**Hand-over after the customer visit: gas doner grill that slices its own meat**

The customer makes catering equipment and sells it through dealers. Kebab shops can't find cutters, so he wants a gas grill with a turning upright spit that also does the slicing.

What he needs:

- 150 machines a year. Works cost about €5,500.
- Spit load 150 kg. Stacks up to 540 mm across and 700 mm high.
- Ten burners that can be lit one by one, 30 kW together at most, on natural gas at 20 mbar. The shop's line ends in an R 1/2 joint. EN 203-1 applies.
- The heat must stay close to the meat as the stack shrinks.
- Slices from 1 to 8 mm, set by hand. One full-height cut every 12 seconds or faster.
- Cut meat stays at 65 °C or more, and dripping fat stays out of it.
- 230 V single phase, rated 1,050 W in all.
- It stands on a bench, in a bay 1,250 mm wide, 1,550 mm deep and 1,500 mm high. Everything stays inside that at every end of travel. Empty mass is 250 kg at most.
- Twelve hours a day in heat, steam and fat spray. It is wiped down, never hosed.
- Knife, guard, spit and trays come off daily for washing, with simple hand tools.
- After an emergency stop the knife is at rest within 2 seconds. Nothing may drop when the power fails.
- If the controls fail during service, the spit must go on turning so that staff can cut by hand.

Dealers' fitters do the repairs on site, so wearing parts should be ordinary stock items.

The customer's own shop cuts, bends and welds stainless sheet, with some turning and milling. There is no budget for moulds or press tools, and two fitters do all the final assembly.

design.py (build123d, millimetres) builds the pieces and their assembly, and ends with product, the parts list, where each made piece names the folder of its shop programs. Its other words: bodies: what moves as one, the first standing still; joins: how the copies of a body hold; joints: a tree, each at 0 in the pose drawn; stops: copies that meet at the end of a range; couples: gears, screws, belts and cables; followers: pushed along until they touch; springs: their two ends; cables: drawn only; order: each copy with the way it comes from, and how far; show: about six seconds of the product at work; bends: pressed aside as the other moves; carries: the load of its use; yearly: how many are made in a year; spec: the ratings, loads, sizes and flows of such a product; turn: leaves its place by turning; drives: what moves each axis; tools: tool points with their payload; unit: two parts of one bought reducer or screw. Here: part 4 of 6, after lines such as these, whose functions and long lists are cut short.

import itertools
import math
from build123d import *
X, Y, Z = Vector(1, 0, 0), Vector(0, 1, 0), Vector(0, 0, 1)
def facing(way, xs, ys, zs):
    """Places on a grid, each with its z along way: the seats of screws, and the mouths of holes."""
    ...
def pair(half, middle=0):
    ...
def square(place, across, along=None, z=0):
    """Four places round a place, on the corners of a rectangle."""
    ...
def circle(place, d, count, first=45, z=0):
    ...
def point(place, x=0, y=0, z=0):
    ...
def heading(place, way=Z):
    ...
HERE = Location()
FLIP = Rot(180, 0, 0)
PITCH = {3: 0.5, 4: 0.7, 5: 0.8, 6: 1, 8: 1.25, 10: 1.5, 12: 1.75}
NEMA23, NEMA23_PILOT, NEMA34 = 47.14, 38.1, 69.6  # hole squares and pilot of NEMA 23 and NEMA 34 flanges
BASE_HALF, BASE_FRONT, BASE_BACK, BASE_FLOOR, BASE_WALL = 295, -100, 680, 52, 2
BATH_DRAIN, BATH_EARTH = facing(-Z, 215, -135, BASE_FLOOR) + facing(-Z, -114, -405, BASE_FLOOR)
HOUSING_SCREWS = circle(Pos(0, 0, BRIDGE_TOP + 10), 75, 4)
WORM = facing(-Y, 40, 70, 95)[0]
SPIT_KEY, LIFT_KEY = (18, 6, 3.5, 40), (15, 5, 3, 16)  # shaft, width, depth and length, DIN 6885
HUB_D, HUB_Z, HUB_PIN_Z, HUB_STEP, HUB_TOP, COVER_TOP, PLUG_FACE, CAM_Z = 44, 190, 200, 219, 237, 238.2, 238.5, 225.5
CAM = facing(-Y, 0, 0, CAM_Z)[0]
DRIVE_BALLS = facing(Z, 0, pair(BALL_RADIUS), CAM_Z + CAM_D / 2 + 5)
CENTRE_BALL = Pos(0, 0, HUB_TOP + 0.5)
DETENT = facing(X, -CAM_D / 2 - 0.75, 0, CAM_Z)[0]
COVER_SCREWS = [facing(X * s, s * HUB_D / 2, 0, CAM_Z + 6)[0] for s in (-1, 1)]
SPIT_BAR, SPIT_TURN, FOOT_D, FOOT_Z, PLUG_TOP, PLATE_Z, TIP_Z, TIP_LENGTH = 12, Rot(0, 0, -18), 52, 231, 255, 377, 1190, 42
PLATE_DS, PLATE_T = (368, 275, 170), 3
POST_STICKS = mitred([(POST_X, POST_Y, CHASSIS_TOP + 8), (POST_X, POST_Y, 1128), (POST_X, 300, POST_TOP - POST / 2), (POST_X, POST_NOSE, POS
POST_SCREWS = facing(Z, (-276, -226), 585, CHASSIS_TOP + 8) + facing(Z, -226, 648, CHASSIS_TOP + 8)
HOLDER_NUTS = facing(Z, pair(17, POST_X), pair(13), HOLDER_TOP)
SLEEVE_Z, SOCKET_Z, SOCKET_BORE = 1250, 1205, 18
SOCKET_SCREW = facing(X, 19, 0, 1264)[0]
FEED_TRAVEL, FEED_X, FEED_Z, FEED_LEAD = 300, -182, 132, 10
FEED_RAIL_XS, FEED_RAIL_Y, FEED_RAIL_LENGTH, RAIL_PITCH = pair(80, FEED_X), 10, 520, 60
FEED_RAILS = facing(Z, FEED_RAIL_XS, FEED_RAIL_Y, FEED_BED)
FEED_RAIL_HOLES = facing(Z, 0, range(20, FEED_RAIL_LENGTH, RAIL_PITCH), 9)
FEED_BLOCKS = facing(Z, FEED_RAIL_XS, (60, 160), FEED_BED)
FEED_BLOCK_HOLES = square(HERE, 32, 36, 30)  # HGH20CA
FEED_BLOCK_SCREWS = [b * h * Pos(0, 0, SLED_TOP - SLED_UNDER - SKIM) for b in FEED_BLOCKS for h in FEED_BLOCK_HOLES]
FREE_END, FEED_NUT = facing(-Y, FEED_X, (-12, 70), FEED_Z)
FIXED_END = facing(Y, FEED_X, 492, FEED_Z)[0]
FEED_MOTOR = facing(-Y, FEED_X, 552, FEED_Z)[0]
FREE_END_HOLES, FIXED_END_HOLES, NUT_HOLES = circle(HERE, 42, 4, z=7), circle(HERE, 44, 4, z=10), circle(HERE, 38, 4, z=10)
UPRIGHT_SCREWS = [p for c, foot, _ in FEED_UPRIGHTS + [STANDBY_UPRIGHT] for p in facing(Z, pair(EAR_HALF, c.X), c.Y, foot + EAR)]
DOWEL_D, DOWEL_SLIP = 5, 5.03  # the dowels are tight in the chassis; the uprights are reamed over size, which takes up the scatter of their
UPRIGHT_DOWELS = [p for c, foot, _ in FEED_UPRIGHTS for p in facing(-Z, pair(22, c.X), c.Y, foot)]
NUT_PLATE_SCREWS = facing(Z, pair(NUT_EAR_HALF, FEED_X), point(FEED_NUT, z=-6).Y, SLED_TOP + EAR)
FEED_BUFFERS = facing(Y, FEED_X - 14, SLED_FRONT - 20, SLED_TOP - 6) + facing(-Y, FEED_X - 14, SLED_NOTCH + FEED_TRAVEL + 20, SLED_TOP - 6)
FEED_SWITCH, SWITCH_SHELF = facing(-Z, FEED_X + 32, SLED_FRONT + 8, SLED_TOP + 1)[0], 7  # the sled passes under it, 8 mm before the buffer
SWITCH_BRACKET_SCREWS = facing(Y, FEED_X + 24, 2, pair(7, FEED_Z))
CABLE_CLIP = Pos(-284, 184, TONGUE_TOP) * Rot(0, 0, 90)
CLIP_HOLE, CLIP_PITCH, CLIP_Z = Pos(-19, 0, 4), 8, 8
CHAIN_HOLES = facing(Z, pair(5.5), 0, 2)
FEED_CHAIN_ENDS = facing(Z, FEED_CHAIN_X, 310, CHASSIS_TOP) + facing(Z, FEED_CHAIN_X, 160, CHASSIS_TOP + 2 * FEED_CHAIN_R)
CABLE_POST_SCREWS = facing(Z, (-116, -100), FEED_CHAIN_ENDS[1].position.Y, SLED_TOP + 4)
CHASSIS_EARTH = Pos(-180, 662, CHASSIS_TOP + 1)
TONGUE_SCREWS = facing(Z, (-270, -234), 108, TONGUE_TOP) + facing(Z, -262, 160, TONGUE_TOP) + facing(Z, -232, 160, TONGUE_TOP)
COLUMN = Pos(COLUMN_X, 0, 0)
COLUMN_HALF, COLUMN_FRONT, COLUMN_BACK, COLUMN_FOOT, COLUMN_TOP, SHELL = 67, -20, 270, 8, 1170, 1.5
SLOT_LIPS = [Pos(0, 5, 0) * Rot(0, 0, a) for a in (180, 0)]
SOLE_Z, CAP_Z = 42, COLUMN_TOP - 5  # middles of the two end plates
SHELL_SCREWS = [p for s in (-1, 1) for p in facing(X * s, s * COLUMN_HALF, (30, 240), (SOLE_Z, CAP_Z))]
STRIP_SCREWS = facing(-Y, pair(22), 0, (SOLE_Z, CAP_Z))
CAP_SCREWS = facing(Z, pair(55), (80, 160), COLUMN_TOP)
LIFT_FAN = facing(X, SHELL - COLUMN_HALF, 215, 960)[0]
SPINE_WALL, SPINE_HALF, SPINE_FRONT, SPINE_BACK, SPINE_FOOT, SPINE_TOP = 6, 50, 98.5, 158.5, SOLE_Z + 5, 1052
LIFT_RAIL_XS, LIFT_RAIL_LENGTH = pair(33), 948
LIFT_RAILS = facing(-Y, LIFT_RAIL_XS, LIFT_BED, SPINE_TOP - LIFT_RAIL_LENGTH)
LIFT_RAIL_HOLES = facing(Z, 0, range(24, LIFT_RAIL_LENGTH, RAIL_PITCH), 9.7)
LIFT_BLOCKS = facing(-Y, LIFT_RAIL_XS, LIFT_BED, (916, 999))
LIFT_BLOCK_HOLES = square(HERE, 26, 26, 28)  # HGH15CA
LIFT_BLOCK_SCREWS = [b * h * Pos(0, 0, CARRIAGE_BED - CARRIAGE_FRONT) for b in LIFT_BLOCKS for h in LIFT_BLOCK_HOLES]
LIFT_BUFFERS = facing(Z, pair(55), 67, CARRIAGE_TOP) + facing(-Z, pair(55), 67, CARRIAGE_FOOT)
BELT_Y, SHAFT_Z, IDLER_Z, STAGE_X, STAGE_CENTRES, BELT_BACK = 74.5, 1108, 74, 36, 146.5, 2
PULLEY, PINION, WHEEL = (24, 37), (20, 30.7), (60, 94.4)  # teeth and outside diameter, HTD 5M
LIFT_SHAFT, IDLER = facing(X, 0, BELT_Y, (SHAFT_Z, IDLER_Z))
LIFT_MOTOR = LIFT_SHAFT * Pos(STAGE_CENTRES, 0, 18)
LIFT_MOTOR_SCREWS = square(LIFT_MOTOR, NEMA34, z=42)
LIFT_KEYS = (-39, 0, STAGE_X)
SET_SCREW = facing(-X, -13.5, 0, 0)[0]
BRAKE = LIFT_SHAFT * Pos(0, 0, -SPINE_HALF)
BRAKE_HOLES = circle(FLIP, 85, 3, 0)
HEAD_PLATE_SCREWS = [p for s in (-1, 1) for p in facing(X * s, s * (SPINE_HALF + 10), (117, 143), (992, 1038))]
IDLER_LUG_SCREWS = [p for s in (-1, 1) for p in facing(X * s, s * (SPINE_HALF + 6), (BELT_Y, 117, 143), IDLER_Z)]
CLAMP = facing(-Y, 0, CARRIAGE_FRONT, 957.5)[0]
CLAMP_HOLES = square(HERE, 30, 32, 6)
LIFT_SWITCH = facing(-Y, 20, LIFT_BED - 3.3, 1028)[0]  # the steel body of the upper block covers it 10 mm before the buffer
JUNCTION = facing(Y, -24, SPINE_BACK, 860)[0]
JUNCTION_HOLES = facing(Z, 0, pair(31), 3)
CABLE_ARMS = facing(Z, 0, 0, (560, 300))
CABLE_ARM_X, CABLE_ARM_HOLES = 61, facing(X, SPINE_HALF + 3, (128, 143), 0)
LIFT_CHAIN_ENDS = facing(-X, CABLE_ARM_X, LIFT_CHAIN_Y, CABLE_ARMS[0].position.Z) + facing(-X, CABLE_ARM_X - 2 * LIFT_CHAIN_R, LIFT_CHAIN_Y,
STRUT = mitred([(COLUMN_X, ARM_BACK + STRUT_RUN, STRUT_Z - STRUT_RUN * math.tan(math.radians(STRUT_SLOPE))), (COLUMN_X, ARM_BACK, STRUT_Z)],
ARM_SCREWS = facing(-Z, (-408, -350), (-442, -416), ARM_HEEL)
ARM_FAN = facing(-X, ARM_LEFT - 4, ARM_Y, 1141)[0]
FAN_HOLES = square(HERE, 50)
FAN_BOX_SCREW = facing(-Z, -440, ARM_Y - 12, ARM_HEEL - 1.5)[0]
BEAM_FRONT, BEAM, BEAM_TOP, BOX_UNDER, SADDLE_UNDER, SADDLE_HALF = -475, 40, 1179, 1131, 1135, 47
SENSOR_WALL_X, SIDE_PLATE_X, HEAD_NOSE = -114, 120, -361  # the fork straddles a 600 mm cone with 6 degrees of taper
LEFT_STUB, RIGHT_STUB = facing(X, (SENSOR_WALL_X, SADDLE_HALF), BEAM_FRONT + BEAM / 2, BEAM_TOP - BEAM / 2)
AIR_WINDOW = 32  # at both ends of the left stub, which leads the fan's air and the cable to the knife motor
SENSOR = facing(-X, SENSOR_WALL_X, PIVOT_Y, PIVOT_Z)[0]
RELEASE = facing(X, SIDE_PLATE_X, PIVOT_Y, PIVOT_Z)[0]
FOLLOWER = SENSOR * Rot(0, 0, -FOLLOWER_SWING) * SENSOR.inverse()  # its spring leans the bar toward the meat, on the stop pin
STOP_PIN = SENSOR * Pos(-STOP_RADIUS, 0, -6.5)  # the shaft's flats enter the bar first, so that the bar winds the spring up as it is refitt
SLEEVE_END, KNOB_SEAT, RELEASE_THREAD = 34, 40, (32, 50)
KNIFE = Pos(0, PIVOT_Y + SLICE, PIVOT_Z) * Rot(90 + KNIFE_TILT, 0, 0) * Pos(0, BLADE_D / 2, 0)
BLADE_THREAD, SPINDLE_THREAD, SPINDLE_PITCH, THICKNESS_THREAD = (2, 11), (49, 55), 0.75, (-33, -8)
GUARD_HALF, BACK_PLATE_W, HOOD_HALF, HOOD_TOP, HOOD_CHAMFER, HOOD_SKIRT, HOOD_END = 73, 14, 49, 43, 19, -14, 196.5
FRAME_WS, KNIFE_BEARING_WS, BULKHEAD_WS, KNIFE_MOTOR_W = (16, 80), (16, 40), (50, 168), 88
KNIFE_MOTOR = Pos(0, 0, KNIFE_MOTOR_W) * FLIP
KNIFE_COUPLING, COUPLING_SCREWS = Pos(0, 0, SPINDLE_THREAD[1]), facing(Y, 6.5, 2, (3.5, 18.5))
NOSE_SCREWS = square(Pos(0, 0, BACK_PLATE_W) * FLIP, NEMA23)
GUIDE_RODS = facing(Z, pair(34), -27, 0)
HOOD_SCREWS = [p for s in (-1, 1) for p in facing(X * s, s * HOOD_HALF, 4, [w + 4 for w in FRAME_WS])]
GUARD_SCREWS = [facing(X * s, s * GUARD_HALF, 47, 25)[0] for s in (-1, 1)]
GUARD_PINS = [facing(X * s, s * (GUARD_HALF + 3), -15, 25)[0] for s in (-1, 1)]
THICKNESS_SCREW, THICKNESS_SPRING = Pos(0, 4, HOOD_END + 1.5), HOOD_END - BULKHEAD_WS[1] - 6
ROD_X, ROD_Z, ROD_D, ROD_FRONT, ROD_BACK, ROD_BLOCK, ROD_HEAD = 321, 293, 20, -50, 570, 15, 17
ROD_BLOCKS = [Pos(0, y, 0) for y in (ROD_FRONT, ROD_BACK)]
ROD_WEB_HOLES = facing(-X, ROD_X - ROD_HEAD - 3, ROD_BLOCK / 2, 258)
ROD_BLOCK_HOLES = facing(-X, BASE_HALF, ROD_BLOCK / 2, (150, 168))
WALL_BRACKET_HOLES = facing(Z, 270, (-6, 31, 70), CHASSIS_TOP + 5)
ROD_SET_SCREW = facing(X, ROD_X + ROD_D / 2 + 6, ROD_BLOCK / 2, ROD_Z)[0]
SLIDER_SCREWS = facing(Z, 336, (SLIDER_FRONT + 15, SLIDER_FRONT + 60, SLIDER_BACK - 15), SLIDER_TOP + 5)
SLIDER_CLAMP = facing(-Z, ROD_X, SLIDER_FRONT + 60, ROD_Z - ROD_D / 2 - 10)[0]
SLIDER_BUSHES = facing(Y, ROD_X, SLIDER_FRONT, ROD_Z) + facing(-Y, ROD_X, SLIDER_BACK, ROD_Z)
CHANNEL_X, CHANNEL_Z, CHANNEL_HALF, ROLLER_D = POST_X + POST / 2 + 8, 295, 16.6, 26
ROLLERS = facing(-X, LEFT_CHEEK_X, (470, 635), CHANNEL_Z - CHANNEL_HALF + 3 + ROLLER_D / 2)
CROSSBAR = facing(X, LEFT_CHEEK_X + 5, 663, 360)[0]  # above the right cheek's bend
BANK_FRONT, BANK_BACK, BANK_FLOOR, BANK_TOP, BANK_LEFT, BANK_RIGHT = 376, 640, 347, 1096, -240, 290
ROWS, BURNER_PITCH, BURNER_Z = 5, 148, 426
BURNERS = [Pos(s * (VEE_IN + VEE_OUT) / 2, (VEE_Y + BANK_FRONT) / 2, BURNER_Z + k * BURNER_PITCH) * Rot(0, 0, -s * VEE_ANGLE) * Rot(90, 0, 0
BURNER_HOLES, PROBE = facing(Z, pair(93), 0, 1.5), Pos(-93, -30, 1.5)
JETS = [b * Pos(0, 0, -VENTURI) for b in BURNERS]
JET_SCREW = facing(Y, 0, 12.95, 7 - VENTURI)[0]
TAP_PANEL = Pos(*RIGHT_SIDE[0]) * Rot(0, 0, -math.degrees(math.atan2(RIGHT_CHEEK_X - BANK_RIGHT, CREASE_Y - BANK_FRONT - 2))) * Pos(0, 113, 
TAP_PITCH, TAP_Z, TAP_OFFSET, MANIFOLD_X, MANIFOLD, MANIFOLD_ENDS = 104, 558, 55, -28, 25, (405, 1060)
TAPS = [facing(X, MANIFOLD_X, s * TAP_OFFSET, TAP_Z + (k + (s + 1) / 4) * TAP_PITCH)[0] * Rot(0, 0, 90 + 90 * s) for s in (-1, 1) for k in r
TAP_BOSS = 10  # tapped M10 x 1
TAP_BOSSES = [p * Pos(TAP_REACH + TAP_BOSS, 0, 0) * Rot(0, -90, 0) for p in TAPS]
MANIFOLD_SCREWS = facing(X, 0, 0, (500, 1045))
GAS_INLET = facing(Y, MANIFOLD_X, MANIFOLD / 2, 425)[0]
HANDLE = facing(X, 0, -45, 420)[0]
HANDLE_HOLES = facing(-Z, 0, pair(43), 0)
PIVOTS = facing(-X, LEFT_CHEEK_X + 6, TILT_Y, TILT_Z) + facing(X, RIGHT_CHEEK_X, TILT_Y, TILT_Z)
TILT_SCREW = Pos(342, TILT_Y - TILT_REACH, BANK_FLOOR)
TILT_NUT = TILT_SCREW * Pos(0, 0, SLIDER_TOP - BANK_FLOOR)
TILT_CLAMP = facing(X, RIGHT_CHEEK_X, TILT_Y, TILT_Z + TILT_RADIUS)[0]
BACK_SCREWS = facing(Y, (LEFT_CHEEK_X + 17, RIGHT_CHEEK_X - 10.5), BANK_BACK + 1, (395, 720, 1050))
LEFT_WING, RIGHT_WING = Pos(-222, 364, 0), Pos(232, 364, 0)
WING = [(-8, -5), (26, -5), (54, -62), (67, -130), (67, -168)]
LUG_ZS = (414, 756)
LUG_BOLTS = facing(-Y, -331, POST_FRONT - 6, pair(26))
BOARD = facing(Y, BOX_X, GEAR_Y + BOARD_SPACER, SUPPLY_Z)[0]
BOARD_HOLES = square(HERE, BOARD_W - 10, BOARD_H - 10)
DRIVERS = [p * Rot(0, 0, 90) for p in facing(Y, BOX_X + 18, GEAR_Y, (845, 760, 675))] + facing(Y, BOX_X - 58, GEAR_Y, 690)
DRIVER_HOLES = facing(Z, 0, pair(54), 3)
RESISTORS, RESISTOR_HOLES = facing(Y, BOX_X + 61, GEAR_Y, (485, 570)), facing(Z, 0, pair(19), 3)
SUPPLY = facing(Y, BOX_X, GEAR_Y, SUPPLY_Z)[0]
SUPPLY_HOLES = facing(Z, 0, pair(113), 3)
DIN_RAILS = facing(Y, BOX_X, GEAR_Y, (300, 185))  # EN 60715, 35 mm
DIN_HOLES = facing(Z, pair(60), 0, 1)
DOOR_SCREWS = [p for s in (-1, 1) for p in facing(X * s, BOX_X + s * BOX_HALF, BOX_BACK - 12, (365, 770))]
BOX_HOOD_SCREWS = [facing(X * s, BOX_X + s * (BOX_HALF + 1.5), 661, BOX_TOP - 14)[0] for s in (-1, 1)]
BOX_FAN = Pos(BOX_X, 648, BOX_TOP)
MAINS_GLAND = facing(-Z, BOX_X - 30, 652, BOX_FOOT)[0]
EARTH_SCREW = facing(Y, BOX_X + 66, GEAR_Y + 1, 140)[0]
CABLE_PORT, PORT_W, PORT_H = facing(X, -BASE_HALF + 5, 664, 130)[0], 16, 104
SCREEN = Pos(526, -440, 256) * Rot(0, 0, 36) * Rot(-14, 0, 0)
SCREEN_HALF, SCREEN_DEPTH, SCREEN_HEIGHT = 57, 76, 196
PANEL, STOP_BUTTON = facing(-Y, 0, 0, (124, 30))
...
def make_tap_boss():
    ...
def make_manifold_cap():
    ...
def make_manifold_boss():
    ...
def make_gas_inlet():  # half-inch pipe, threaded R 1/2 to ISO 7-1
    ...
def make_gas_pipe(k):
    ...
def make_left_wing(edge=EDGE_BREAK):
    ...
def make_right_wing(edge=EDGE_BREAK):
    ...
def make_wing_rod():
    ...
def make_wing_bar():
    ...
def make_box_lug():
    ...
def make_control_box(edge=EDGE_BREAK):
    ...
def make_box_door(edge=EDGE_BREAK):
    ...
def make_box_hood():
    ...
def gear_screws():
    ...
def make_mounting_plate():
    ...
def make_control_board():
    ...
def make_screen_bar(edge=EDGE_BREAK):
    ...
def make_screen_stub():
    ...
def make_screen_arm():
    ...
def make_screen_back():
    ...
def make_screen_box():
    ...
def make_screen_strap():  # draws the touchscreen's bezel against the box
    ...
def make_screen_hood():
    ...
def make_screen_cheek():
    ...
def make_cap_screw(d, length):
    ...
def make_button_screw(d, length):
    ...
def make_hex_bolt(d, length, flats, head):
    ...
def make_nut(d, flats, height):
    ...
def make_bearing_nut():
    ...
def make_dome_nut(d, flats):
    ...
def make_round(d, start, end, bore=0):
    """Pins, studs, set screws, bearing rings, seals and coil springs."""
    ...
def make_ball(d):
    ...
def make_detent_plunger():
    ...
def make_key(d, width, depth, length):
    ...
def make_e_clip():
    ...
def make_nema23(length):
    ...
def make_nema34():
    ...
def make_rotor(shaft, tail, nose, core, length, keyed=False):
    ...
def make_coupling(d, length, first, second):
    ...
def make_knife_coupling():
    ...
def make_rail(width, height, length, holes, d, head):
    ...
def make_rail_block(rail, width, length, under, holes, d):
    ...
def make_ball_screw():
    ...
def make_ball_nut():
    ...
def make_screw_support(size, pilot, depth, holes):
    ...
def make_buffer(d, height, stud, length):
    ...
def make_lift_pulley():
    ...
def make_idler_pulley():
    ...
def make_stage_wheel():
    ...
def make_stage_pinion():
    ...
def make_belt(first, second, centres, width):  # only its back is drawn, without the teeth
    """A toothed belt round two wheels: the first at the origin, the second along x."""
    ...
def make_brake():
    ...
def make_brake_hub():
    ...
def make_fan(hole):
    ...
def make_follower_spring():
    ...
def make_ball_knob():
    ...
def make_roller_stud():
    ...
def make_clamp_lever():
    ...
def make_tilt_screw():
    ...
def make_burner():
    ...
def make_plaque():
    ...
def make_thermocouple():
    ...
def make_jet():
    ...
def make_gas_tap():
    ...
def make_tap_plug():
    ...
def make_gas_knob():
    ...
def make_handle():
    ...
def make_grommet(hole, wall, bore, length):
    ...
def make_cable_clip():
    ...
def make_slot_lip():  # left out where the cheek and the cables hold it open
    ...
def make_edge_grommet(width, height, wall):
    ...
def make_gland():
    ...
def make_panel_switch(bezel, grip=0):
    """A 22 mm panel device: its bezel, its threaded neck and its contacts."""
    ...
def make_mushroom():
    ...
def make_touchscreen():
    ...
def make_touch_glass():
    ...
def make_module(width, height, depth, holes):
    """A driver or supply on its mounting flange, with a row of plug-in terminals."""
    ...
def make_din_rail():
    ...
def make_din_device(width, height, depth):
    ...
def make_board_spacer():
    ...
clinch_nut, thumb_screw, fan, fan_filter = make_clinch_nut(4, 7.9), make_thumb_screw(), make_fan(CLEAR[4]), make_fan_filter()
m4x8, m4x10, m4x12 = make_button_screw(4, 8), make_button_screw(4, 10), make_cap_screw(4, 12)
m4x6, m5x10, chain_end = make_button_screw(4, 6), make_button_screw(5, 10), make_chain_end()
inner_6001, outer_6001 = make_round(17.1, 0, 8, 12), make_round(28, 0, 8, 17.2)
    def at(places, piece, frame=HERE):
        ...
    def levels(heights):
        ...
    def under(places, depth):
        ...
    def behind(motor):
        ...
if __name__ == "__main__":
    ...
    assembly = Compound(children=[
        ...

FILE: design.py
        facing(X, -20, 0, HUB_PIN_Z)[0] * make_round(6, 0, 40, 3.6),  # Hub pin-1
        CAM * make_release_cam(),  # Release cam-1
        DETENT * make_detent_plunger(),  # Detent plunger-1
        DETENT * make_ball(2.5),  # Detent ball-1
        *at(DRIVE_BALLS, make_ball(10)),  # Drive ball
        HERE * make_hub_cover(),  # Hub cover-1
        *at(COVER_SCREWS, make_round(4, -4, 0)),  # Hub set screw
        CENTRE_BALL * make_ball(8),  # Centre ball-1
        HERE * make_foot_plug(),  # Foot plug-1
        HERE * make_foot_tube(),  # Foot tube-1
        SPIT_TURN * make_foot_cap(),  # Foot cap-1
        SPIT_TURN * make_spit_bar(),  # Spit bar-1
        Pos(0, 0, TIP_Z) * make_spit_tip(),  # Spit tip-1
        SPIT_TURN * Pos(0, 0, PLATE_Z) * make_large_plate(),  # Large plate-1
        SPIT_TURN * Pos(0, 0, PLATE_Z + PLATE_T) * Rot(0, 0, 90) * make_middle_plate(),  # Middle plate-1
        SPIT_TURN * Pos(0, 0, PLATE_Z + 2 * PLATE_T) * make_small_plate(),  # Small plate-1

        HERE * make_post_foot(),  # Post foot-1
        *at(POST_SCREWS, make_cap_screw(8, 16)),  # Post screw
        POST_STICKS[0][0] * make_post(),  # Post-1
        POST_STICKS[1][0] * make_post_slant(),  # Post slant-1
        POST_STICKS[2][0] * make_post_boom(),  # Post boom-1
        HERE * make_post_cap(),  # Post cap-1
        HERE * make_post_pad(),  # Post pad-1
        *at([p * Pos(0, 0, 9) for p in HOLDER_NUTS], make_round(8, -22, 0)),  # Holder stud
        HERE * make_holder_arm(),  # Holder arm-1
        *at(HOLDER_NUTS, make_dome_nut(8, 13)),  # Dome nut
        HERE * make_socket_sleeve(),  # Socket sleeve-1
        Pos(0, 0, SOCKET_Z) * make_spit_socket(),  # Spit socket-1
        Pos(0, 0, SOCKET_Z) * make_socket_bush(),  # Socket bush-1
        SOCKET_SCREW * thumb_screw,  # Socket thumb screw-1

        *at(FEED_RAILS, make_rail(20, 17.5, FEED_RAIL_LENGTH, FEED_RAIL_HOLES, 6, 9.5)),  # Feed rail
        *at([r * h for r in FEED_RAILS for h in FEED_RAIL_HOLES], make_cap_screw(5, 16)),  # Feed rail screw
        *at(FEED_BLOCKS, make_rail_block((20, 17.5), 44, 77.5, 4.6, FEED_BLOCK_HOLES, 5)),  # Feed block
        HERE * make_feed_sled(),  # Feed sled-1
        *at(FEED_BLOCK_SCREWS, make_cap_screw(5, 16)),  # Feed block screw
        HERE * make_front_upright(),  # Front upright-1
        HERE * make_rear_upright(),  # Rear upright-1
        HERE * make_motor_upright(),  # Motor upright-1
        *at(UPRIGHT_SCREWS, make_cap_screw(6, 22)),  # Upright screw
        *at(under(UPRIGHT_DOWELS, -6), make_round(DOWEL_D, 0, 12)),  # Upright dowel
        HERE * make_nut_plate(),  # Nut plate-1
        *at(NUT_PLATE_SCREWS, make_cap_screw(6, 25)),  # Nut plate screw
        facing(Y, FEED_X, 0, FEED_Z)[0] * make_ball_screw(),  # Ball screw-1
        FEED_NUT * make_ball_nut(),  # Ball nut-1
        *at(NUT_HOLES, make_cap_screw(5, 20), FEED_NUT),  # Ball nut screw
        FREE_END * make_screw_support(42, 34, 8, FREE_END_HOLES),  # Free support-1
        FREE_END * make_round(19, -8, 4, 10),  # Free support ring-1
        *at(FREE_END_HOLES, make_cap_screw(4, 16), FREE_END),  # Free support screw
        FIXED_END * make_screw_support(44, 36, 17, FIXED_END_HOLES),  # Fixed support-1
        FIXED_END * make_round(19, -17, 19, 12),  # Fixed support ring-1
        *at(FIXED_END_HOLES, make_cap_screw(4, 20), FIXED_END),  # Fixed support screw
        FIXED_END * Pos(0, 0, 22) * make_coupling(25, 30, 10, 8),  # Feed coupling-1
        FEED_MOTOR * make_nema23(100),  # Feed motor-1
        FEED_MOTOR * make_rotor(8, -99, 21, 32, 100),  # Feed rotor-1
        *at(behind(FEED_MOTOR), make_cap_screw(4, 16)),  # Feed motor screw
        *at(FEED_BUFFERS, make_buffer(15, 20, 5, 10)),  # Feed buffer
        HERE * make_switch_bracket(),  # Switch bracket-1
        FEED_SWITCH * make_round(8, -40, 0),  # Feed home switch-1
        HERE * make_cable_post(),  # Cable post-1
        *at(CABLE_POST_SCREWS, m4x10),  # Cable post screw
        *at(FEED_CHAIN_ENDS, chain_end),  # Chain end
        *at([p * h for p in FEED_CHAIN_ENDS for h in CHAIN_HOLES], m4x6),  # Chain screw
        CABLE_CLIP * make_cable_clip(),  # Cable clip-1
        *at([CABLE_CLIP * CLIP_HOLE, *SWITCH_BRACKET_SCREWS], m4x10),  # Cable post screw
        CABLE_PORT * Pos(0, 0, -3) * make_edge_grommet(PORT_W, PORT_H, 4),  # Port grommet-1

        COLUMN * make_spine(),  # Spine-1
        COLUMN * make_spine_foot(),  # Spine foot-1
        *at(TONGUE_SCREWS, make_cap_screw(8, 22)),  # Spine foot screw
        COLUMN * make_column_sole(),  # Column sole-1
        COLUMN * make_column_cap(),  # Column cap-1
        *at(CAP_SCREWS, make_button_screw(5, 20), COLUMN),  # Column cap screw
        COLUMN * make_left_shell(),  # Left shell-1
        COLUMN * make_right_shell(),  # Right shell-1
        *at(SHELL_SCREWS, m4x10, COLUMN),  # Shell screw
        COLUMN * make_centre_strip(),  # Centre strip-1
        *at([Pos(0, 0, SOLE_Z), Pos(0, 0, CAP_Z) * Rot(0, 180, 0)], make_strip_tab(), COLUMN),  # Strip tab
        *at(STRIP_SCREWS, m4x10, COLUMN),  # Strip screw
        COLUMN * make_slot_hood(),  # Slot hood-1
        *at(SLOT_LIPS, make_slot_lip(), COLUMN),  # Slot lip
        COLUMN * LIFT_FAN * make_fan(4),  # Lift fan-1
        COLUMN * LIFT_FAN * Pos(0, 0, -SHELL) * FLIP * fan_filter,  # Fan filter-1
        *at([h * Pos(0, 0, -SHELL - 6) * FLIP for h in FAN_HOLES], make_button_screw(4, 16), COLUMN * LIFT_FAN),  # Lift fan screw
        *at(LIFT_RAILS, make_rail(15, 15, LIFT_RAIL_LENGTH, LIFT_RAIL_HOLES, 4.5, 7.5), COLUMN),  # Lift rail
        *at([r * h for r in LIFT_RAILS for h in LIFT_RAIL_HOLES], make_cap_screw(4, 16), COLUMN),  # Lift rail screw
        *at(LIFT_BLOCKS, make_rail_block((15, 15), 34, 61.4, 4.3, LIFT_BLOCK_HOLES, 4), COLUMN),  # Lift block
        COLUMN * make_left_head_plate(),  # Left head plate-1
        COLUMN * make_right_head_plate(),  # Right head plate-1
        *at(HEAD_PLATE_SCREWS, make_button_screw(6, 16), COLUMN),  # Head plate screw
        *at(levels((-SPINE_HALF - 8, SPINE_HALF)), outer_6001, COLUMN * LIFT_SHAFT),  # Lift bearing outer
        *at(levels((-SPINE_HALF - 8, SPINE_HALF)), inner_6001, COLUMN * LIFT_SHAFT),  # Lift bearing inner
        COLUMN * LIFT_SHAFT * make_lift_shaft(),  # Lift shaft-1
        *at(levels(LIFT_KEYS), make_key(*LIFT_KEY), COLUMN * LIFT_SHAFT),  # Lift key
        COLUMN * LIFT_SHAFT * make_lift_pulley(),  # Lift pulley-1
        COLUMN * LIFT_SHAFT * Pos(0, 0, STAGE_X) * make_stage_wheel(),  # Stage wheel-1
        COLUMN * LIFT_SHAFT * Pos(STAGE_CENTRES, 0, STAGE_X) * make_stage_pinion(),  # Stage pinion-1
        COLUMN * LIFT_SHAFT * Pos(0, 0, STAGE_X) * make_belt(WHEEL[1], PINION[1], STAGE_CENTRES, 15),  # Stage belt-1
        COLUMN * LIFT_MOTOR * make_nema34(),  # Lift motor-1
        COLUMN * LIFT_MOTOR * make_rotor(14, -75, 30, 44, 80),  # Lift rotor-1
        *at(LIFT_MOTOR_SCREWS, make_motor_spacer(), COLUMN),  # Motor spacer
        *at(LIFT_MOTOR_SCREWS, make_round(12, 0, 1.6, 6.4), COLUMN),  # Lift motor washer
        *at([p * Pos(0, 0, 1.6) for p in LIFT_MOTOR_SCREWS], make_button_screw(6, 50), COLUMN),  # Lift motor screw
        COLUMN * BRAKE * make_brake(),  # Lift brake-1
        COLUMN * LIFT_SHAFT * Pos(0, 0, LIFT_KEYS[0]) * make_brake_hub(),  # Brake hub-1
        *at([level * SET_SCREW for level in levels(LIFT_KEYS)], make_round(4, -6, 0), COLUMN * LIFT_SHAFT),  # Lift set screw
        *at([h * Pos(0, 0, 10) for h in BRAKE_HOLES], make_button_screw(4, 16), COLUMN * BRAKE),  # Brake screw
        *at([Pos(-2 * SPINE_HALF - 6, 0, 0), HERE], make_idler_lug(), COLUMN),  # Idler lug
        *at(IDLER_LUG_SCREWS, make_button_screw(6, 16), COLUMN),  # Idler screw
        COLUMN * IDLER * make_idler_axle(),  # Idler axle-1
        COLUMN * IDLER * make_round(18, -16, 16, 12),  # Idler sleeve-1
        COLUMN * IDLER * make_idler_pulley(),  # Idler pulley-1
        COLUMN * IDLER * Rot(0, 0, 90) * make_belt(PULLEY[1], PULLEY[1], SHAFT_Z - IDLER_Z, 25),  # Lift belt-1
        COLUMN * LIFT_SWITCH * make_round(8, -40, 0),  # Lift home switch-1
        *at([FEED_SWITCH * Pos(0, 0, -SWITCH_SHELF), *under([FEED_SWITCH], SWITCH_SHELF + 2), *under([COLUMN * LIFT_SWITCH], 2.3 + SPINE_WALL)], make_nut(8, 13, 4)),  # Home switch nut
        COLUMN * JUNCTION * make_module(36, 50, 36, JUNCTION_HOLES),  # Junction block-1
        *at(JUNCTION_HOLES, m4x8, COLUMN * JUNCTION),  # Junction screw
        *at(CABLE_ARMS, make_cable_arm(), COLUMN),  # Cable arm
        *at([a * h for a in CABLE_ARMS for h in CABLE_ARM_HOLES], m4x10, COLUMN),  # Cable arm screw
        *at(LIFT_CHAIN_ENDS, chain_end, COLUMN),  # Chain end
        *at([p * h for p in LIFT_CHAIN_ENDS for h in CHAIN_HOLES], m4x6, COLUMN),  # Chain screw

        COLUMN * make_lift_carriage(),  # Lift carriage-1
        COLUMN * make_chain_lug(),  # Chain lug-1
        *at(LIFT_BLOCK_SCREWS, make_cap_screw(4, 14), COLUMN),  # Lift block screw
        *at(LIFT_BUFFERS, make_buffer(10, 10, 4, 6), COLUMN),  # Lift buffer
        COLUMN * CLAMP * make_belt_clamp(),  # Belt grip-1
        COLUMN * CLAMP * Pos(0, 0, 6 + BELT_BACK) * make_belt_clamp(),  # Belt clamp-1
        *at(CLAMP_HOLES, make_cap_screw(4, 22), COLUMN * CLAMP * Pos(0, 0, 6 + BELT_BACK)),  # Belt clamp screw
        *at([Pos(x, 0, 0) for x in pair(22.5)], make_lift_cheek(), COLUMN),  # Lift cheek
        COLUMN * make_bracket_cover(),  # Bracket cover-1
        *at([Pos(x, 0, 0) for x in pair(26)], make_bracket_side(), COLUMN),  # Bracket side
        STRUT[0] * make_strut(),  # Strut-1
        HERE * make_strut_plate(),  # Strut plate-1
        HERE * make_strut_flange(),  # Strut flange-1
        HERE * make_arm(),  # Arm-1

        HERE * make_arm_sole(),  # Arm sole-1
        *at(ARM_SCREWS, make_button_screw(6, 12)),  # Arm screw
        HERE * make_fan_plate(),  # Fan plate-1
        ARM_FAN * fan,  # Fan-1
        ARM_FAN * Pos(0, 0, 25) * fan_filter,  # Fan filter-2
        *at(FAN_HOLES, make_button_screw(4, 35), ARM_FAN * Pos(0, 0, 31)),  # Arm fan screw
        HERE * make_fan_box(),  # Fan box-1
        HERE * make_fan_box_floor(),  # Fan box floor-1
        FAN_BOX_SCREW * thumb_screw,  # Fan box thumb screw-1
        HERE * make_sensor_box(),  # Sensor box-1
        HERE * make_sensor_floor(),  # Sensor floor-1
        HERE * make_sensor_wall(),  # Sensor wall-1
        LEFT_STUB * make_left_stub(),  # Left stub-1
        RIGHT_STUB * make_right_stub(),  # Right stub-1
        HERE * make_saddle(),  # Saddle-1
        LEFT_STUB * make_edge_grommet(AIR_WINDOW, AIR_WINDOW, 4),  # Wall grommet-1
        LEFT_STUB * Pos(0, 0, 2 - SADDLE_HALF - SENSOR_WALL_X) * make_edge_grommet(AIR_WINDOW, AIR_WINDOW, 2),  # Cable sleeve-1
        HERE * make_side_plate(),  # Side plate-1
        HERE * make_side_deflector(),  # Side deflector-1
        KNIFE * Pos(0, 0, BULKHEAD_WS[0]) * make_front_bulkhead(),  # Front bulkhead-1
        KNIFE * Pos(0, 0, BULKHEAD_WS[1]) * make_rear_bulkhead(),  # Rear bulkhead-1
        *at([level * p for level in levels(BULKHEAD_WS) for p in GUIDE_RODS], make_guide_bush(), KNIFE),  # Guide bush
        HERE * make_splash_shield(),  # Splash shield-1

        KNIFE * make_back_plate(),  # Back plate-1
        *at(GUIDE_RODS, make_guide_rod(), KNIFE),  # Guide rod
        *at([p * Pos(0, 0, BACK_PLATE_W) * FLIP for p in GUIDE_RODS], m4x10, KNIFE),  # Guide rod screw
        *at(levels(FRAME_WS), make_hood_frame(), KNIFE),  # Hood frame
        KNIFE * make_spindle_housing(),  # Spindle housing-1
        *at(NOSE_SCREWS, make_button_screw(4, 20), KNIFE),  # Nose screw
        *at(levels(KNIFE_BEARING_WS), outer_6001, KNIFE),  # Knife bearing outer
        *at(levels(KNIFE_BEARING_WS), inner_6001, KNIFE),  # Knife bearing inner
        KNIFE * make_round(28, 7, 14, 16),  # Knife seal-1
        KNIFE * make_knife_spindle(),  # Knife spindle-1
        KNIFE * make_bearing_spacer(),  # Bearing spacer-1
        KNIFE * Pos(0, 0, KNIFE_BEARING_WS[1] + 8) * make_bearing_nut(),  # Spindle nut-1
        KNIFE * KNIFE_COUPLING * make_knife_coupling(),  # Knife coupling-1
        *at(COUPLING_SCREWS, make_cap_screw(2.5, 8), KNIFE * KNIFE_COUPLING),  # Coupling screw
        KNIFE * KNIFE_MOTOR * make_nema23(76),  # Knife motor-1
        KNIFE * KNIFE_MOTOR * make_rotor(8, -75, 21, 32, 76),  # Knife rotor-1
        *at(behind(KNIFE_MOTOR), make_cap_screw(4, 22), KNIFE),  # Knife motor screw
        KNIFE * make_blade(),  # Blade-1
        KNIFE * make_blade_screw(),  # Blade screw-1
        KNIFE * make_knife_hood(),  # Knife hood-1
        KNIFE * make_hood_end(),  # Hood end-1
        *at(HOOD_SCREWS, m4x10, KNIFE),  # Knife hood screw
        KNIFE * THICKNESS_SCREW * make_thickness_screw(),  # Thickness screw-1
        KNIFE * THICKNESS_SCREW * Pos(0, 0, -2.4) * make_e_clip(),  # Thickness clip-1
        KNIFE * THICKNESS_SCREW * Pos(0, 0, -1.5 - THICKNESS_SPRING) * make_thickness_spring(),  # Thickness spring-1
        KNIFE * make_blade_guard(),  # Blade guard-1
        *at(GUARD_SCREWS, thumb_screw, KNIFE),  # Guard thumb screw
        *at([p * FLIP for p in GUARD_PINS], make_round(4, 0, 10), KNIFE),  # Guard pin

        FOLLOWER * make_follower_bar(),  # Follower bar-1
        FOLLOWER * SENSOR * make_left_ear(),  # Left ear-1
        FOLLOWER * RELEASE * make_right_ear(),  # Right ear-1
        STOP_PIN * make_round(4, 0, 12),  # Follower stop pin-1
        SENSOR * make_sensor_cartridge(),  # Sensor cartridge-1
        *at(levels((-2, 9)), make_round(16, 0, 5, 10.7), SENSOR),  # Sensor bearing outer
        *at(levels((-2, 9)), make_round(10.6, 0, 5, 8), SENSOR),  # Sensor bearing inner
        FOLLOWER * SENSOR * make_sensor_shaft(),  # Sensor shaft-1
        SENSOR * make_follower_spring(),  # Follower spring-1
        SENSOR * make_magnet_collar(),  # Magnet collar-1
        SENSOR * Pos(0, 0, 26) * make_round(6, 0, 3),  # Sensor magnet-1
        SENSOR * make_round(21, 30, 44),  # Angle sensor-1
        RELEASE * make_release_sleeve(),  # Release sleeve-1
        RELEASE * make_release_pin(),  # Release pin-1
        RELEASE * Pos(0, 0, 9) * make_release_spring(),  # Release spring-1
        RELEASE * make_release_collar(),  # Release collar-1
        RELEASE * Pos(0, 0, KNOB_SEAT) * make_ball_knob(),  # Ball knob-1

        *at(ROD_BLOCKS, make_rod_block()),  # Rod block
        HERE * make_rod_web(),  # Rod web-1
        *at([b * h for b in ROD_BLOCKS for h in ROD_WEB_HOLES], m5x10),  # Wall screw
        *at(ROD_BLOCKS, make_wall_bracket()),  # Wall bracket
        *at([b * h for b in ROD_BLOCKS for h in WALL_BRACKET_HOLES], make_cap_screw(6, 12)),  # Wall bracket screw
        *at([b * h * Pos(0, 0, BASE_WALL + 5) for b in ROD_BLOCKS for h in ROD_BLOCK_HOLES], make_cap_screw(6, 16)),  # Rod block screw
        *at([b * ROD_SET_SCREW for b in ROD_BLOCKS], make_round(5, -6, 0)),  # Rod set screw
        facing(Y, ROD_X, ROD_FRONT, ROD_Z)[0] * make_slide_rod(),  # Slide rod-1
        HERE * make_channel_rail(),  # Channel rail-1
        HERE * make_channel_spacer(),  # Channel spacer-1
        HERE * make_channel_stop(),  # Channel stop-1
        HERE * make_slide_block(),  # Slide block-1
        *at(SLIDER_BUSHES, make_slide_bush()),  # Slide bush
        SLIDER_CLAMP * thumb_screw,  # Slide thumb screw-1
        *at(SLIDER_SCREWS, make_button_screw(6, 16)),  # Slide block screw
        TILT_NUT * make_tilt_nut(),  # Tilt nut-1
        TILT_SCREW * make_tilt_screw(),  # Tilt screw-1
        HERE * make_tilt_lug(),  # Tilt lug-1
        HERE * make_left_cheek(),  # Left cheek-1
        HERE * make_right_cheek(),  # Right cheek-1
        CROSSBAR * make_crossbar(),  # Crossbar-1
        HERE * make_hose_guard(),  # Hose guard-1
        *at(ROLLERS, make_roller_stud()),  # Roller stud
        *at(ROLLERS, make_round(ROLLER_D, 8, 20.5, 16.1)),  # Roller
        *at([p * Pos(0, 0, -5) * FLIP for p in ROLLERS], make_nut(10, 16, 8.4)),  # Roller nut
        *at(PIVOTS, make_pivot_bush()),  # Pivot bush
        *at([p * Pos(0, 0, 8) for p in PIVOTS], make_cap_screw(8, 20)),  # Pivot screw
        *at(PIVOTS + [TILT_CLAMP], make_pivot_boss()),  # Pivot boss
        TILT_CLAMP * make_clamp_spacer(),  # Clamp spacer-1
        TILT_CLAMP * make_clamp_lever(),  # Clamp lever-1

        HERE * make_burner_panel(),  # Burner panel-1
        HERE * make_left_bank_side(),  # Left bank side-1
        HERE * make_right_bank_side(),  # Right bank side-1
        HERE * make_bank_floor(),  # Bank floor-1
        HERE * make_bank_top(),  # Bank top-1
        HERE * make_bank_back(),  # Bank back-1
        *at(BACK_SCREWS, m4x8),  # Bank back screw
        *at(under(BACK_SCREWS, 3), clinch_nut),  # Bank back nut
        *at(BURNERS, make_burner()),  # Burner
        *at(BURNERS, make_plaque()),  # Plaque
        *at([b * h for b in BURNERS for h in BURNER_HOLES], m4x8),  # Burner screw
        *at([b * h for b in BURNERS for h in under(BURNER_HOLES, 3.5)], clinch_nut),  # Burner nut
        *at(BURNERS, make_wire_guard()),  # Wire guard
        *at([b * PROBE for b in BURNERS], make_thermocouple()),  # Thermocouple
        *at(under([b * PROBE for b in BURNERS], 3.5), make_nut(5, 8, 4.7)),  # Thermocouple nut
        *at(JETS, make_jet()),  # Jet
        *at([b * JET_SCREW for b in BURNERS], make_round(4, -8, 0)),  # Jet set screw
        TAP_PANEL * make_manifold(),  # Manifold-1
        *at([Pos(MANIFOLD_X, 0, z) for z in (MANIFOLD_ENDS[0] - 3, MANIFOLD_ENDS[1])], make_manifold_cap(), TAP_PANEL),  # Manifold cap
        *at(MANIFOLD_SCREWS, make_manifold_boss(), TAP_PANEL),  # Manifold boss
        *at(TAP_BOSSES, make_tap_boss(), TAP_PANEL),  # Tap boss
        *at(MANIFOLD_SCREWS, m5x10, TAP_PANEL),  # Manifold screw
        TAP_PANEL * GAS_INLET * make_gas_inlet(),  # Gas inlet-1
        *at(TAPS, make_gas_tap(), TAP_PANEL),  # Gas tap
        *at([p * Pos(0, 0, TAP_BOSS) for p in TAP_BOSSES], make_nut(10, 14, 5), TAP_PANEL),  # Tap nut
        *at(TAPS, make_tap_plug(), TAP_PANEL),  # Tap plug
        *at(TAPS, make_gas_knob(), TAP_PANEL),  # Gas knob
        HERE * make_gas_pipe(0),  # Gas pipe A-1
        HERE * make_gas_pipe(1),  # Gas pipe B-1
        HERE * make_gas_pipe(2),  # Gas pipe C-1
        HERE * make_gas_pipe(3),  # Gas pipe D-1
        HERE * make_gas_pipe(4),  # Gas pipe E-1
        HERE * make_gas_pipe(5),  # Gas pipe F-1
        HERE * make_gas_pipe(6),  # Gas pipe G-1
        HERE * make_gas_pipe(7),  # Gas pipe H-1
        HERE * make_gas_pipe(8),  # Gas pipe I-1
        HERE * make_gas_pipe(9),  # Gas pipe J-1
        TAP_PANEL * HANDLE * make_handle(),  # Handle-1
        *at([h * Pos(0, 0, 2) for h in HANDLE_HOLES], make_cap_screw(6, 12), TAP_PANEL * HANDLE),  # Handle screw
        LEFT_WING * make_left_wing(),  # Left wing-1
        RIGHT_WING * make_right_wing(),  # Right wing-1
        *at([LEFT_WING, RIGHT_WING], make_wing_rod()),  # Wing rod
        *at([w * Pos(s * (WING[-1][0] + 6), WING[-1][1] + 6, 0) for s, w in ((-1, LEFT_WING), (1, RIGHT_WING))], make_wing_bar()),  # Wing bar
        *at([w * Pos(0, 0, BANK_FLOOR - 4) for w in (LEFT_WING, RIGHT_WING)], make_round(4, 0, 16, 2.4)),  # Wing pin
        *at([w * Pos(0, 0, BANK_TOP + 2) for w in (LEFT_WING, RIGHT_WING)], thumb_screw),  # Wing thumb screw

        *at(levels(LUG_ZS), make_box_lug()),  # Box lug
        *at([level * p for level in levels(LUG_ZS) for p in LUG_BOLTS], make_hex_bolt(8, 16, 13, 5.3)),  # Box bolt
        HERE * make_control_box(),  # Control box-1
        HERE * make_mounting_plate(),  # Mounting plate-1
        HERE * make_box_door(),  # Box door-1
        *at(DOOR_SCREWS, m4x8),  # Door screw
        *at(under(DOOR_SCREWS, 4), clinch_nut),  # Door nut
        HERE * make_box_hood(),  # Box hood-1
        *at(BOX_HOOD_SCREWS, m4x8),  # Box hood screw
        *at(under(BOX_HOOD_SCREWS, 3.5), clinch_nut),  # Box hood nut
        BOX_FAN * fan,  # Fan-2
        BOX_FAN * Pos(0, 0, 25) * fan_filter,  # Fan filter-3
        *at(FAN_HOLES, make_button_screw(4, 35), BOX_FAN * Pos(0, 0, 31)),  # Box fan screw
        *at(under(FAN_HOLES, 2), clinch_nut, BOX_FAN),  # Box hood nut
        MAINS_GLAND * make_gland(),  # Mains gland-1
        MAINS_GLAND * Pos(0, 0, -2) * FLIP * make_nut(16, 22, 5),  # Gland nut-1
        BOARD * make_control_board(),  # Control board-1
        *at(BOARD_HOLES, make_board_spacer(), BOARD),  # Board spacer
        *at(BOARD_HOLES, make_cap_screw(3, 6), BOARD * Pos(0, 0, 1.6)),  # Board screw
        *at(DRIVERS[:3], make_module(75.5, 98, 44, DRIVER_HOLES)),  # Stepper driver
        DRIVERS[3] * make_module(30, 98, 58, DRIVER_HOLES),  # Knife driver-1
        SUPPLY * make_module(100, 215, 41, SUPPLY_HOLES),  # Drive supply-1
        *at(RESISTORS, make_module(16, 28, 24, RESISTOR_HOLES)),  # Braking resistor
        *at(gear_screws(), m4x10),  # Module screw
        *at(DIN_RAILS, make_din_rail()),  # Mounting rail
        *at([r * h for r in DIN_RAILS for h in DIN_HOLES], m4x8),  # Mounting rail screw
        *at([EARTH_SCREW, CHASSIS_EARTH, BATH_EARTH * Pos(0, 0, 5.2)], make_round(9, -1, 0, 4.3)),  # Earth lug
        *at([EARTH_SCREW, CHASSIS_EARTH], m4x8),  # Earth screw
        DIN_RAILS[0] * Pos(-50, 0, 0) * make_din_device(52, 90, 58),  # Logic supply-1
        DIN_RAILS[0] * Pos(-5, 0, 0) * make_din_device(35, 90, 63),  # Safety relay-1
        DIN_RAILS[0] * Pos(32, 0, 0) * make_din_device(36, 84, 64),  # Contactor-1
        DIN_RAILS[0] * Pos(60, 0, 0) * make_din_device(16, 84, 64),  # Braking relay-1
        DIN_RAILS[1] * Pos(-54, 0, 0) * make_din_device(36, 82, 68),  # Circuit breaker-1
        DIN_RAILS[1] * Pos(-12, 0, 0) * make_din_device(40, 80, 50),  # Mains filter-1
        DIN_RAILS[1] * Pos(32, 0, 0) * make_din_device(40, 56, 42),  # Terminal block-1

        HERE * make_screen_bar(),  # Screen bar-1
        *at(SCREEN_BAR_SCREWS, make_cap_screw(6, 14)),  # Screen bar screw
        SCREEN_STICKS[0][0] * make_screen_stub(),  # Screen stub-1
        SCREEN_STICKS[1][0] * make_screen_arm(),  # Screen arm-1
        SCREEN_CABLE_HOLE * make_grommet(11, BASE_WALL, 7.5, 2),  # Base grommet-1
        SCREEN_STICKS[0][0] * SCREEN_ARM_HOLE * make_grommet(11, 3, 7.5, 2),  # Stub grommet-1
        SCREEN * make_screen_back(),  # Screen back-1
        SCREEN * make_screen_box(),  # Screen box-1
        SCREEN * make_screen_hood(),  # Screen hood-1
        *at([Pos(x, 0, 0) for x in pair(SCREEN_HALF + 0.75)], make_screen_cheek(), SCREEN),  # Screen cheek
        *at(SCREEN_SCREWS, m4x8, SCREEN),  # Screen box screw
        *at(under(SCREEN_SCREWS, 3.5), clinch_nut, SCREEN),  # Screen box nut
        SCREEN * PANEL * make_touchscreen(),  # Touchscreen-1
        SCREEN * PANEL * make_touch_glass(),  # Touch glass-1
        SCREEN * PANEL * make_screen_strap(),  # Screen strap-1
        *at(STRAP_SCREWS, m4x8, SCREEN * PANEL),  # Screen box screw
        SCREEN * STOP_BUTTON * make_panel_switch(44),  # Stop switch-1
        SCREEN * STOP_BUTTON * make_mushroom(),  # Stop mushroom-1
    ])


# ---------------------------------------------------------------- product

STAINLESS, STEEL, ALUMINIUM, BRONZE = "stainless steel 304", "mild steel S235", "aluminium 6061-T6", "phosphor bronze"
FINISHES = {STAINLESS: "stainless steel", STEEL: "zinc steel", ALUMINIUM: "aluminium", BRONZE: "bronze", "copper": "copper", "FR4": "green plastic"}
SPRING_STEEL, BLACK, GREY = "stainless spring steel 301", "black plastic", "grey plastic"
pieces, counts = {}, {}


def enter(names, entry):
    """Lists pieces: names are parted by commas, and "Name*4" has four copies."""
    for name, _, count in (item.partition("*") for item in names.split(", ")):
        pieces[name], counts[name] = entry(name), int(count or 1)


def made(material, names, **more):
    enter(names, lambda name: {"folder": name.lower().replace(" ", "_"), "material": material, "finish": FINISHES.get(material, "steel"), **more})


def bought(what, names, **more):
    enter(names, lambda name: {"bought": what, **more})


def standard(what, names):
    bought(what, names, finish="stainless steel")


def unit(what, names, grams, finish="steel", material="steel", **more):
    bought(what, names, grams=grams, finish=finish, material=material, **more)


def threads(places, d, start, end, male=False, pitch=None):
    return [{"male": male, "d": d, "pitch": pitch or PITCH[d], "from": point(p, z=start), "to": point(p, z=end)} for p in places]


def every(names):
    """The copies of the pieces named; "Name-2" is one copy, and "Name-2..4" a run of them."""
    found = []
    for name in names.split(", "):
        piece, _, run = name.partition("-")
        first, _, last = (run or f"1..{counts[piece]}").partition("..")
        found += [f"{piece}-{k}" for k in range(int(first), int(last or first) + 1)]
    return found


def joined(how, first, *others):
    """Joins copies in pairs; where the counts differ, the fewer are shared out evenly."""
    ones, found = every(first), []
    for twos in map(every, others):
        count = max(len(ones), len(twos))
        found += [[ones[k * len(ones) // count], twos[k * len(twos) // count], how] for k in range(count)]
    return found


def put(names, way=None, travel=40):
    step = {"put": [names] if names[0] == "@" else every(names)}
    return step if way is None else {**step, "path": way} if isinstance(way, list) else {**step, "from": way, "travel": travel}


def each(names, places, frame=HERE, travel=30):
    """One step for each copy, along its place's own axis."""
    return [put(name, heading(frame * place), travel) for name, place in zip(every(names), places)]


def aside(name, way, travel, *steps, **more):
    return [{"group": name, "steps": list(steps)}, {**put("@" + name, way, travel), **more}]


def shifted(names, by, step):
    """A step during which the copies named are pushed out of the way."""
    return {**step, "aside": {name: by for name in every(names)}}


PIPES = ", ".join(f"Gas pipe {letter}" for letter in "ABCDEFGHIJ")
TEN = range(1, 2 * ROWS + 1)

made(STAINLESS, "Base tub, Base top, Corner plate, Fat gutter, Gutter side*2, Drain tube, Drain spout, Port hatch, Switch plate, Drip deck, Deck rib*2, Rib cap*2, Deck tab*2, Deck collar, Pan runner*2, Fat pan, Water bath, Drain boss, Tray rail*2, Warmer cover, Meat tray, Left tray side, Right tray side, Left strainer, Right strainer")
made(STAINLESS, "Spit shaft, Spit hub, Hub cover, Foot plug, Foot tube, Foot cap, Spit bar, Spit tip, Large plate, Middle plate, Small plate")
made(STAINLESS, "Post foot, Post, Post slant, Post boom, Post cap, Post pad, Holder arm, Socket sleeve, Spit socket, Box lug*2, Control box, Box door, Box hood")
made(STAINLESS, "Left shell, Right shell, Centre strip, Strip tab*2, Slot hood, Lift carriage, Lift cheek*2, Bracket side*2, Bracket cover, Strut, Strut plate, Strut flange, Arm, Arm sole, Fan plate, Fan box, Fan box floor, Cable arm*2, Chain lug")
made(STAINLESS, "Sensor box, Sensor floor, Sensor wall, Left stub, Right stub, Saddle, Side plate, Side deflector, Front bulkhead, Splash shield, Back plate, Guide rod*2, Knife hood, Hood end, Blade guard")
made(STAINLESS, "Follower bar, Left ear, Right ear, Sensor cartridge, Sensor shaft, Release sleeve, Bearing spacer, Switch bracket")
made(STAINLESS, "Rod block*2, Rod web, Slide rod, Channel rail, Channel stop, Channel spacer, Left cheek, Right cheek, Crossbar, Hose guard, Pivot boss*3, Clamp spacer, Tilt lug")
made(STAINLESS, "Burner panel, Left bank side, Right bank side, Bank floor, Bank top, Bank back, Wire guard*10, Manifold, Manifold cap*2, Manifold boss*2, Tap boss*10, Gas inlet, Left wing, Right wing, Wing rod*2, Wing bar*2")
made(STAINLESS, "Screen bar, Screen stub, Screen arm, Screen back, Screen box, Screen strap, Screen cheek*2, Screen hood")
made(STAINLESS, "Knife spindle", threads=threads([HERE], 8, 0.2, 13.2) + threads([HERE], 10, *SPINDLE_THREAD, True, SPINDLE_PITCH))
made(STAINLESS, "Release pin", threads=threads([HERE], 5, *RELEASE_THREAD, True))
made(STAINLESS, "Release collar", threads=threads([HERE], 5, SLEEVE_END, KNOB_SEAT))
made("stainless steel 420", "Blade screw", threads=threads([HERE], 8, *BLADE_THREAD, True))
made(STAINLESS, "Rear bulkhead", threads=threads([Pos(0, THICKNESS_SCREW.position.Y, 0)], 6, 0, 6))
made(STAINLESS, "Thickness screw", threads=threads([HERE], 6, *THICKNESS_THREAD, True))
made("stainless steel 420", "Blade, Release cam")
made(STEEL, "Chassis, Spit bridge, Bridge pillar*4, Feed sled, Spine, Spine foot, Column sole, Idler lug*2, Wall bracket*2, Cable post")
made("steel C45", "Lift shaft, Idler axle")
made(ALUMINIUM, "Spit housing, Front upright, Rear upright, Motor upright, Standby upright, Nut plate, Column cap, Left head plate, Right head plate, Motor spacer*4, Belt clamp")
made(ALUMINIUM, "Hood frame*2, Spindle housing, Magnet collar, Slide block, Mounting plate")
made(BRONZE, "Slide bush*2, Pivot bush*2, Tilt nut")
made("copper", PIPES)
made(SPRING_STEEL, "Release spring, Thickness spring")
made("FR4", "Control board")

standard("ISO7380 M4x6", "Chain screw*8")
standard("ISO7380 M4x8", "Base top screw*6, Hatch screw*6, Bank back screw*6, Burner screw*20, Door screw*4, Box hood screw*2, Mounting rail screw*4, Junction screw*2, Earth screw*2, Screen box screw*5")
standard("ISO7380 M4x10", "Shell screw*8, Strip screw*4, Guide rod screw*2, Knife hood screw*4, Module screw*14, Cable post screw*5, Cable arm screw*4")
standard("ISO7380 M4x16", "Lift fan screw*4, Brake screw*3")
standard("ISO7380 M4x20", "Nose screw*4")
standard("ISO7380 M4x35", "Arm fan screw*4, Box fan screw*4")
standard("ISO7380 M5x10", "Bath screw*4, Manifold screw*2, Wall screw*4")
standard("ISO7380 M5x20", "Column cap screw*4")
standard("ISO7380 M6x12", "Arm screw*4")
standard("ISO7380 M6x16", "Head plate screw*8, Idler screw*6, Slide block screw*3")
standard("ISO7380 M6x50", "Lift motor screw*4")
standard("ISO4762 M2.5x8", "Coupling screw*2")
standard("ISO4762 M3x6", "Board screw*4")
standard("ISO4762 M4x12", "Spit motor screw*4")
standard("ISO4762 M4x14", "Lift block screw*16")
standard("ISO4762 M4x16", "Free support screw*4, Feed motor screw*4, Lift rail screw*32")
standard("ISO4762 M4x20", "Standby screw*4, Fixed support screw*4")
standard("ISO4762 M4x22", "Belt clamp screw*4, Knife motor screw*4")
standard("ISO4762 M5x16", "Feed rail screw*18, Feed block screw*16")
standard("ISO4762 M5x20", "Ball nut screw*4")
standard("ISO4762 M6x12", "Wall bracket screw*6, Handle screw*2")
standard("ISO4762 M6x14", "Screen bar screw*2")
standard("ISO4762 M6x16", "Rod block screw*4")
standard("ISO4762 M6x22", "Upright screw*8")
standard("ISO4762 M6x25", "Nut plate screw*2")
standard("ISO4762 M6x30", "Housing screw*4")
standard("ISO4762 M8x16", "Post screw*3")
standard("ISO4762 M8x20", "Pivot screw*2")
standard("ISO4762 M8x22", "Spine foot screw*4")
standard("ISO4762 M8x85", "Pillar screw*4")
standard("ISO4017 M8x16", "Box bolt*4")
standard("ISO4026 M4x4", "Hub set screw*2")
standard("ISO4026 M4x6", "Lift set screw*3")
standard("ISO4026 M4x8", "Jet set screw*10")
standard("ISO4026 M5x6", "Rod set screw*2")
standard("ISO4032 M10", "Foot nut*4, Roller nut*2")
standard("ISO4032 M5", "Thermocouple nut*10")
standard("ISO4032 M4", "Earth nut*2")
standard("ISO7089 M6", "Lift motor washer*4")
standard("CLINCH M4", "Base top nut*6, Hatch nut*6, Bank back nut*6, Burner nut*20, Door nut*4, Box hood nut*6, Screen box nut*3")
standard("CLINCH M5", "Bath nut*4")
standard("ISO4035 M5", "Warmer nut*6")
standard("ISO4035 M8x1", "Home switch nut*3")
standard("DIN1587 M5", "Warmer dome nut*3")
standard("DIN1587 M8", "Dome nut*4")
standard("ROD M8x22", "Holder stud*4")
standard("ISO2338 4x10", "Guard pin*2")
standard("ISO2338 4x12", "Follower stop pin")
standard("ISO2338 5x12", "Upright dowel*6")
standard("DIN6799 5", "Thickness clip")
standard("BALL 10", "Drive ball*2")
standard("BALL 8", "Centre ball")
bought("MAGNET 6x3", "Sensor magnet")  # magnetised across its diameter
bought("BEARING 6004", "Spit bearing outer, Spit bearing inner")
bought("BEARING 6001", "Lift bearing outer*2, Lift bearing inner*2, Knife bearing outer*2, Knife bearing inner*2")  # sealed, with C3 play
bought("BEARING 688", "Sensor bearing outer*2, Sensor bearing inner*2")
bought("GLAND M16", "Mains gland")

unit("lock nut M16 x 1.5 for a cable gland", "Gland nut", 6, "brass", "brass", threads=threads([HERE], 16, 0, 5, pitch=1.5))
unit("self-locking bearing nut M10 x 0.75, stainless", "Spindle nut", 5, "stainless steel", STAINLESS, threads=threads([HERE], 10, 0, 5.2, pitch=SPINDLE_PITCH))
unit("weld nut DIN 929 M5, stainless", "Weld nut*3", 1.6, "stainless steel", STAINLESS, threads=threads([HERE], 5, 0, 4))
unit("knurled thumb screw DIN 464 M5 x 10, stainless", "Socket thumb screw, Fan box thumb screw, Guard thumb screw*2, Slide thumb screw, Wing thumb screw*2", 16,
    "stainless steel", STAINLESS, threads=threads([HERE], 5, 0, -10, True))
unit("levelling foot 50 with M10 stem, 3 kN", "Levelling foot*4", 80, BLACK, threads=threads([HERE], 10, 24, 71, True))
unit("spring pin ISO 8752 6 x 40, stainless", "Hub pin", 5.5, "stainless steel", SPRING_STEEL)
unit("spring pin ISO 8752 4 x 16, stainless", "Wing pin*2", 1, "stainless steel", SPRING_STEEL)
unit("parallel key DIN 6885 A 6 x 6 x 40", "Spit key", 11)
unit("parallel key DIN 6885 A 5 x 5 x 16", "Lift key*3", 3)
unit("tapered roller bearing 32005", "Thrust bearing cup, Thrust bearing cone", 57)
unit("lip seal 32 x 47 x 7, FKM", "Spit seal", 12, "black rubber", "rubber FKM")
unit("lip seal 16 x 28 x 7, food-grade FKM", "Knife seal", 5, "black rubber", "rubber FKM")
unit("lip seal 44 x 55 x 8, food-grade FKM", "Collar seal", 10, "black rubber", "rubber FKM")
unit("spring plunger M4 x 9 with ball, 12 N, stainless", "Detent plunger", 0.5, "stainless steel", STAINLESS, threads=threads([HERE], 4, 0.6, -8.4, True))
unit("spring plunger M4 x 9 with ball, 12 N, stainless", "Detent ball", 0.06, "stainless steel", "stainless steel 420")
unit("bronze bush ISO 4379, 12 x 14 x 15", "Socket bush", 5.4, "bronze", BRONZE)
unit("bronze bush ISO 4379, 8 x 10 x 6", "Guide bush*4", 1.5, "bronze", BRONZE)
GEARBOX = "worm gearbox size 040, 30:1, 45 N m"
unit(GEARBOX, "Spit gearbox", 1400, "aluminium", "aluminium", threads=threads(HOUSING_SCREWS, 6, -18, -32) + threads(square(WORM, NEMA23), 4, 0, 9))
unit(GEARBOX, "Worm wheel", 650, "bronze", BRONZE)
unit(GEARBOX, "Worm", 250)

unit("stepper motor NEMA 23, 2 N m, 48 V 3 A, two shaft ends", "Spit motor", 900, "black paint")
unit("stepper motor NEMA 23, 2 N m, 48 V 3 A, two shaft ends", "Spit rotor", 250)
unit("stepper motor NEMA 23, 3 N m, 48 V 4.2 A", "Feed motor", 1150, "black paint")
unit("stepper motor NEMA 23, 3 N m, 48 V 4.2 A", "Feed rotor", 350)
unit("stepper motor NEMA 34, 4.5 N m, 48 V 5.5 A", "Lift motor", 1750, "black paint", threads=threads(square(HERE, NEMA34), 6, 0, -12))
unit("stepper motor NEMA 34, 4.5 N m, 48 V 5.5 A", "Lift rotor", 550)
unit("brushless motor 57, 48 V 125 W, 3000 rpm, Hall sensors", "Knife motor", 700, "black paint")
unit("brushless motor 57, 48 V 125 W, 3000 rpm, Hall sensors", "Knife rotor", 250)
unit("gear motor 230 V 14 W, 45 rpm, declutches when off", "Standby motor", 555, "aluminium", threads=threads(circle(HERE, 48, 4), 4, 0, -10))
unit("gear motor 230 V 14 W, 45 rpm, declutches when off", "Standby rotor", 24)
unit("clamp coupling 25 x 30, bores 8", "Standby coupling", 35, "aluminium", "aluminium")
unit("clamp coupling 25 x 30, bores 10 and 8", "Feed coupling", 35, "aluminium", "aluminium")
unit("clamp coupling 19 x 22, bores 8", "Knife coupling", 14, "aluminium", "aluminium", threads=threads(COUPLING_SCREWS, 2.5, -2.5, -8.5, pitch=0.45))
unit("linear guide HGR20 x 520 with two HGH20CA blocks", "Feed rail*2", 1150)
unit("linear guide HGR20 x 520 with two HGH20CA blocks", "Feed block*4", 300, threads=threads(FEED_BLOCK_HOLES, 5, 0, -6))
unit("linear guide HGR15 x 948 with two HGH15CA blocks", "Lift rail*2", 1375)
unit("linear guide HGR15 x 948 with two HGH15CA blocks", "Lift block*4", 180, threads=threads(LIFT_BLOCK_HOLES, 4, 0, -5))
unit("ball screw 16 x 10 x 544 with flanged nut", "Ball screw", 780, threads=threads([HERE], 12, 498, 512, True, 1))
unit("ball screw 16 x 10 x 544 with flanged nut", "Ball nut", 190)
unit("bearing unit FF12", "Free support", 120, "blackened steel")
unit("bearing unit FF12", "Free support ring", 15)
unit("bearing unit FK12, paired angular contact, with lock nut", "Fixed support", 220, "blackened steel")
unit("bearing unit FK12, paired angular contact, with lock nut", "Fixed support ring", 45, threads=threads([HERE], 12, 7, 19, pitch=1))
unit("rubber buffer 15 x 20, M5 stud", "Feed buffer*2", 9, "black rubber", "rubber NR", threads=threads([HERE], 5, 0, -10, True))
unit("rubber buffer 10 x 10, M4 stud", "Lift buffer*4", 3, "black rubber", "rubber NR", threads=threads([HERE], 4, 0, -6, True))
unit("inductive sensor M8 x 1, 24 V", "Feed home switch, Lift home switch", 15, threads=threads([HERE], 8, 0, -40, True, 1))
unit("timing pulley HTD 5M, 24 teeth, 25 wide", "Lift pulley", 75, "aluminium", "aluminium", threads=threads([SET_SCREW], 4, -6, 4))
unit("timing pulley HTD 5M, 60 teeth, 15 wide", "Stage wheel", 330, "aluminium", "aluminium", threads=threads([SET_SCREW], 4, -6, 33))
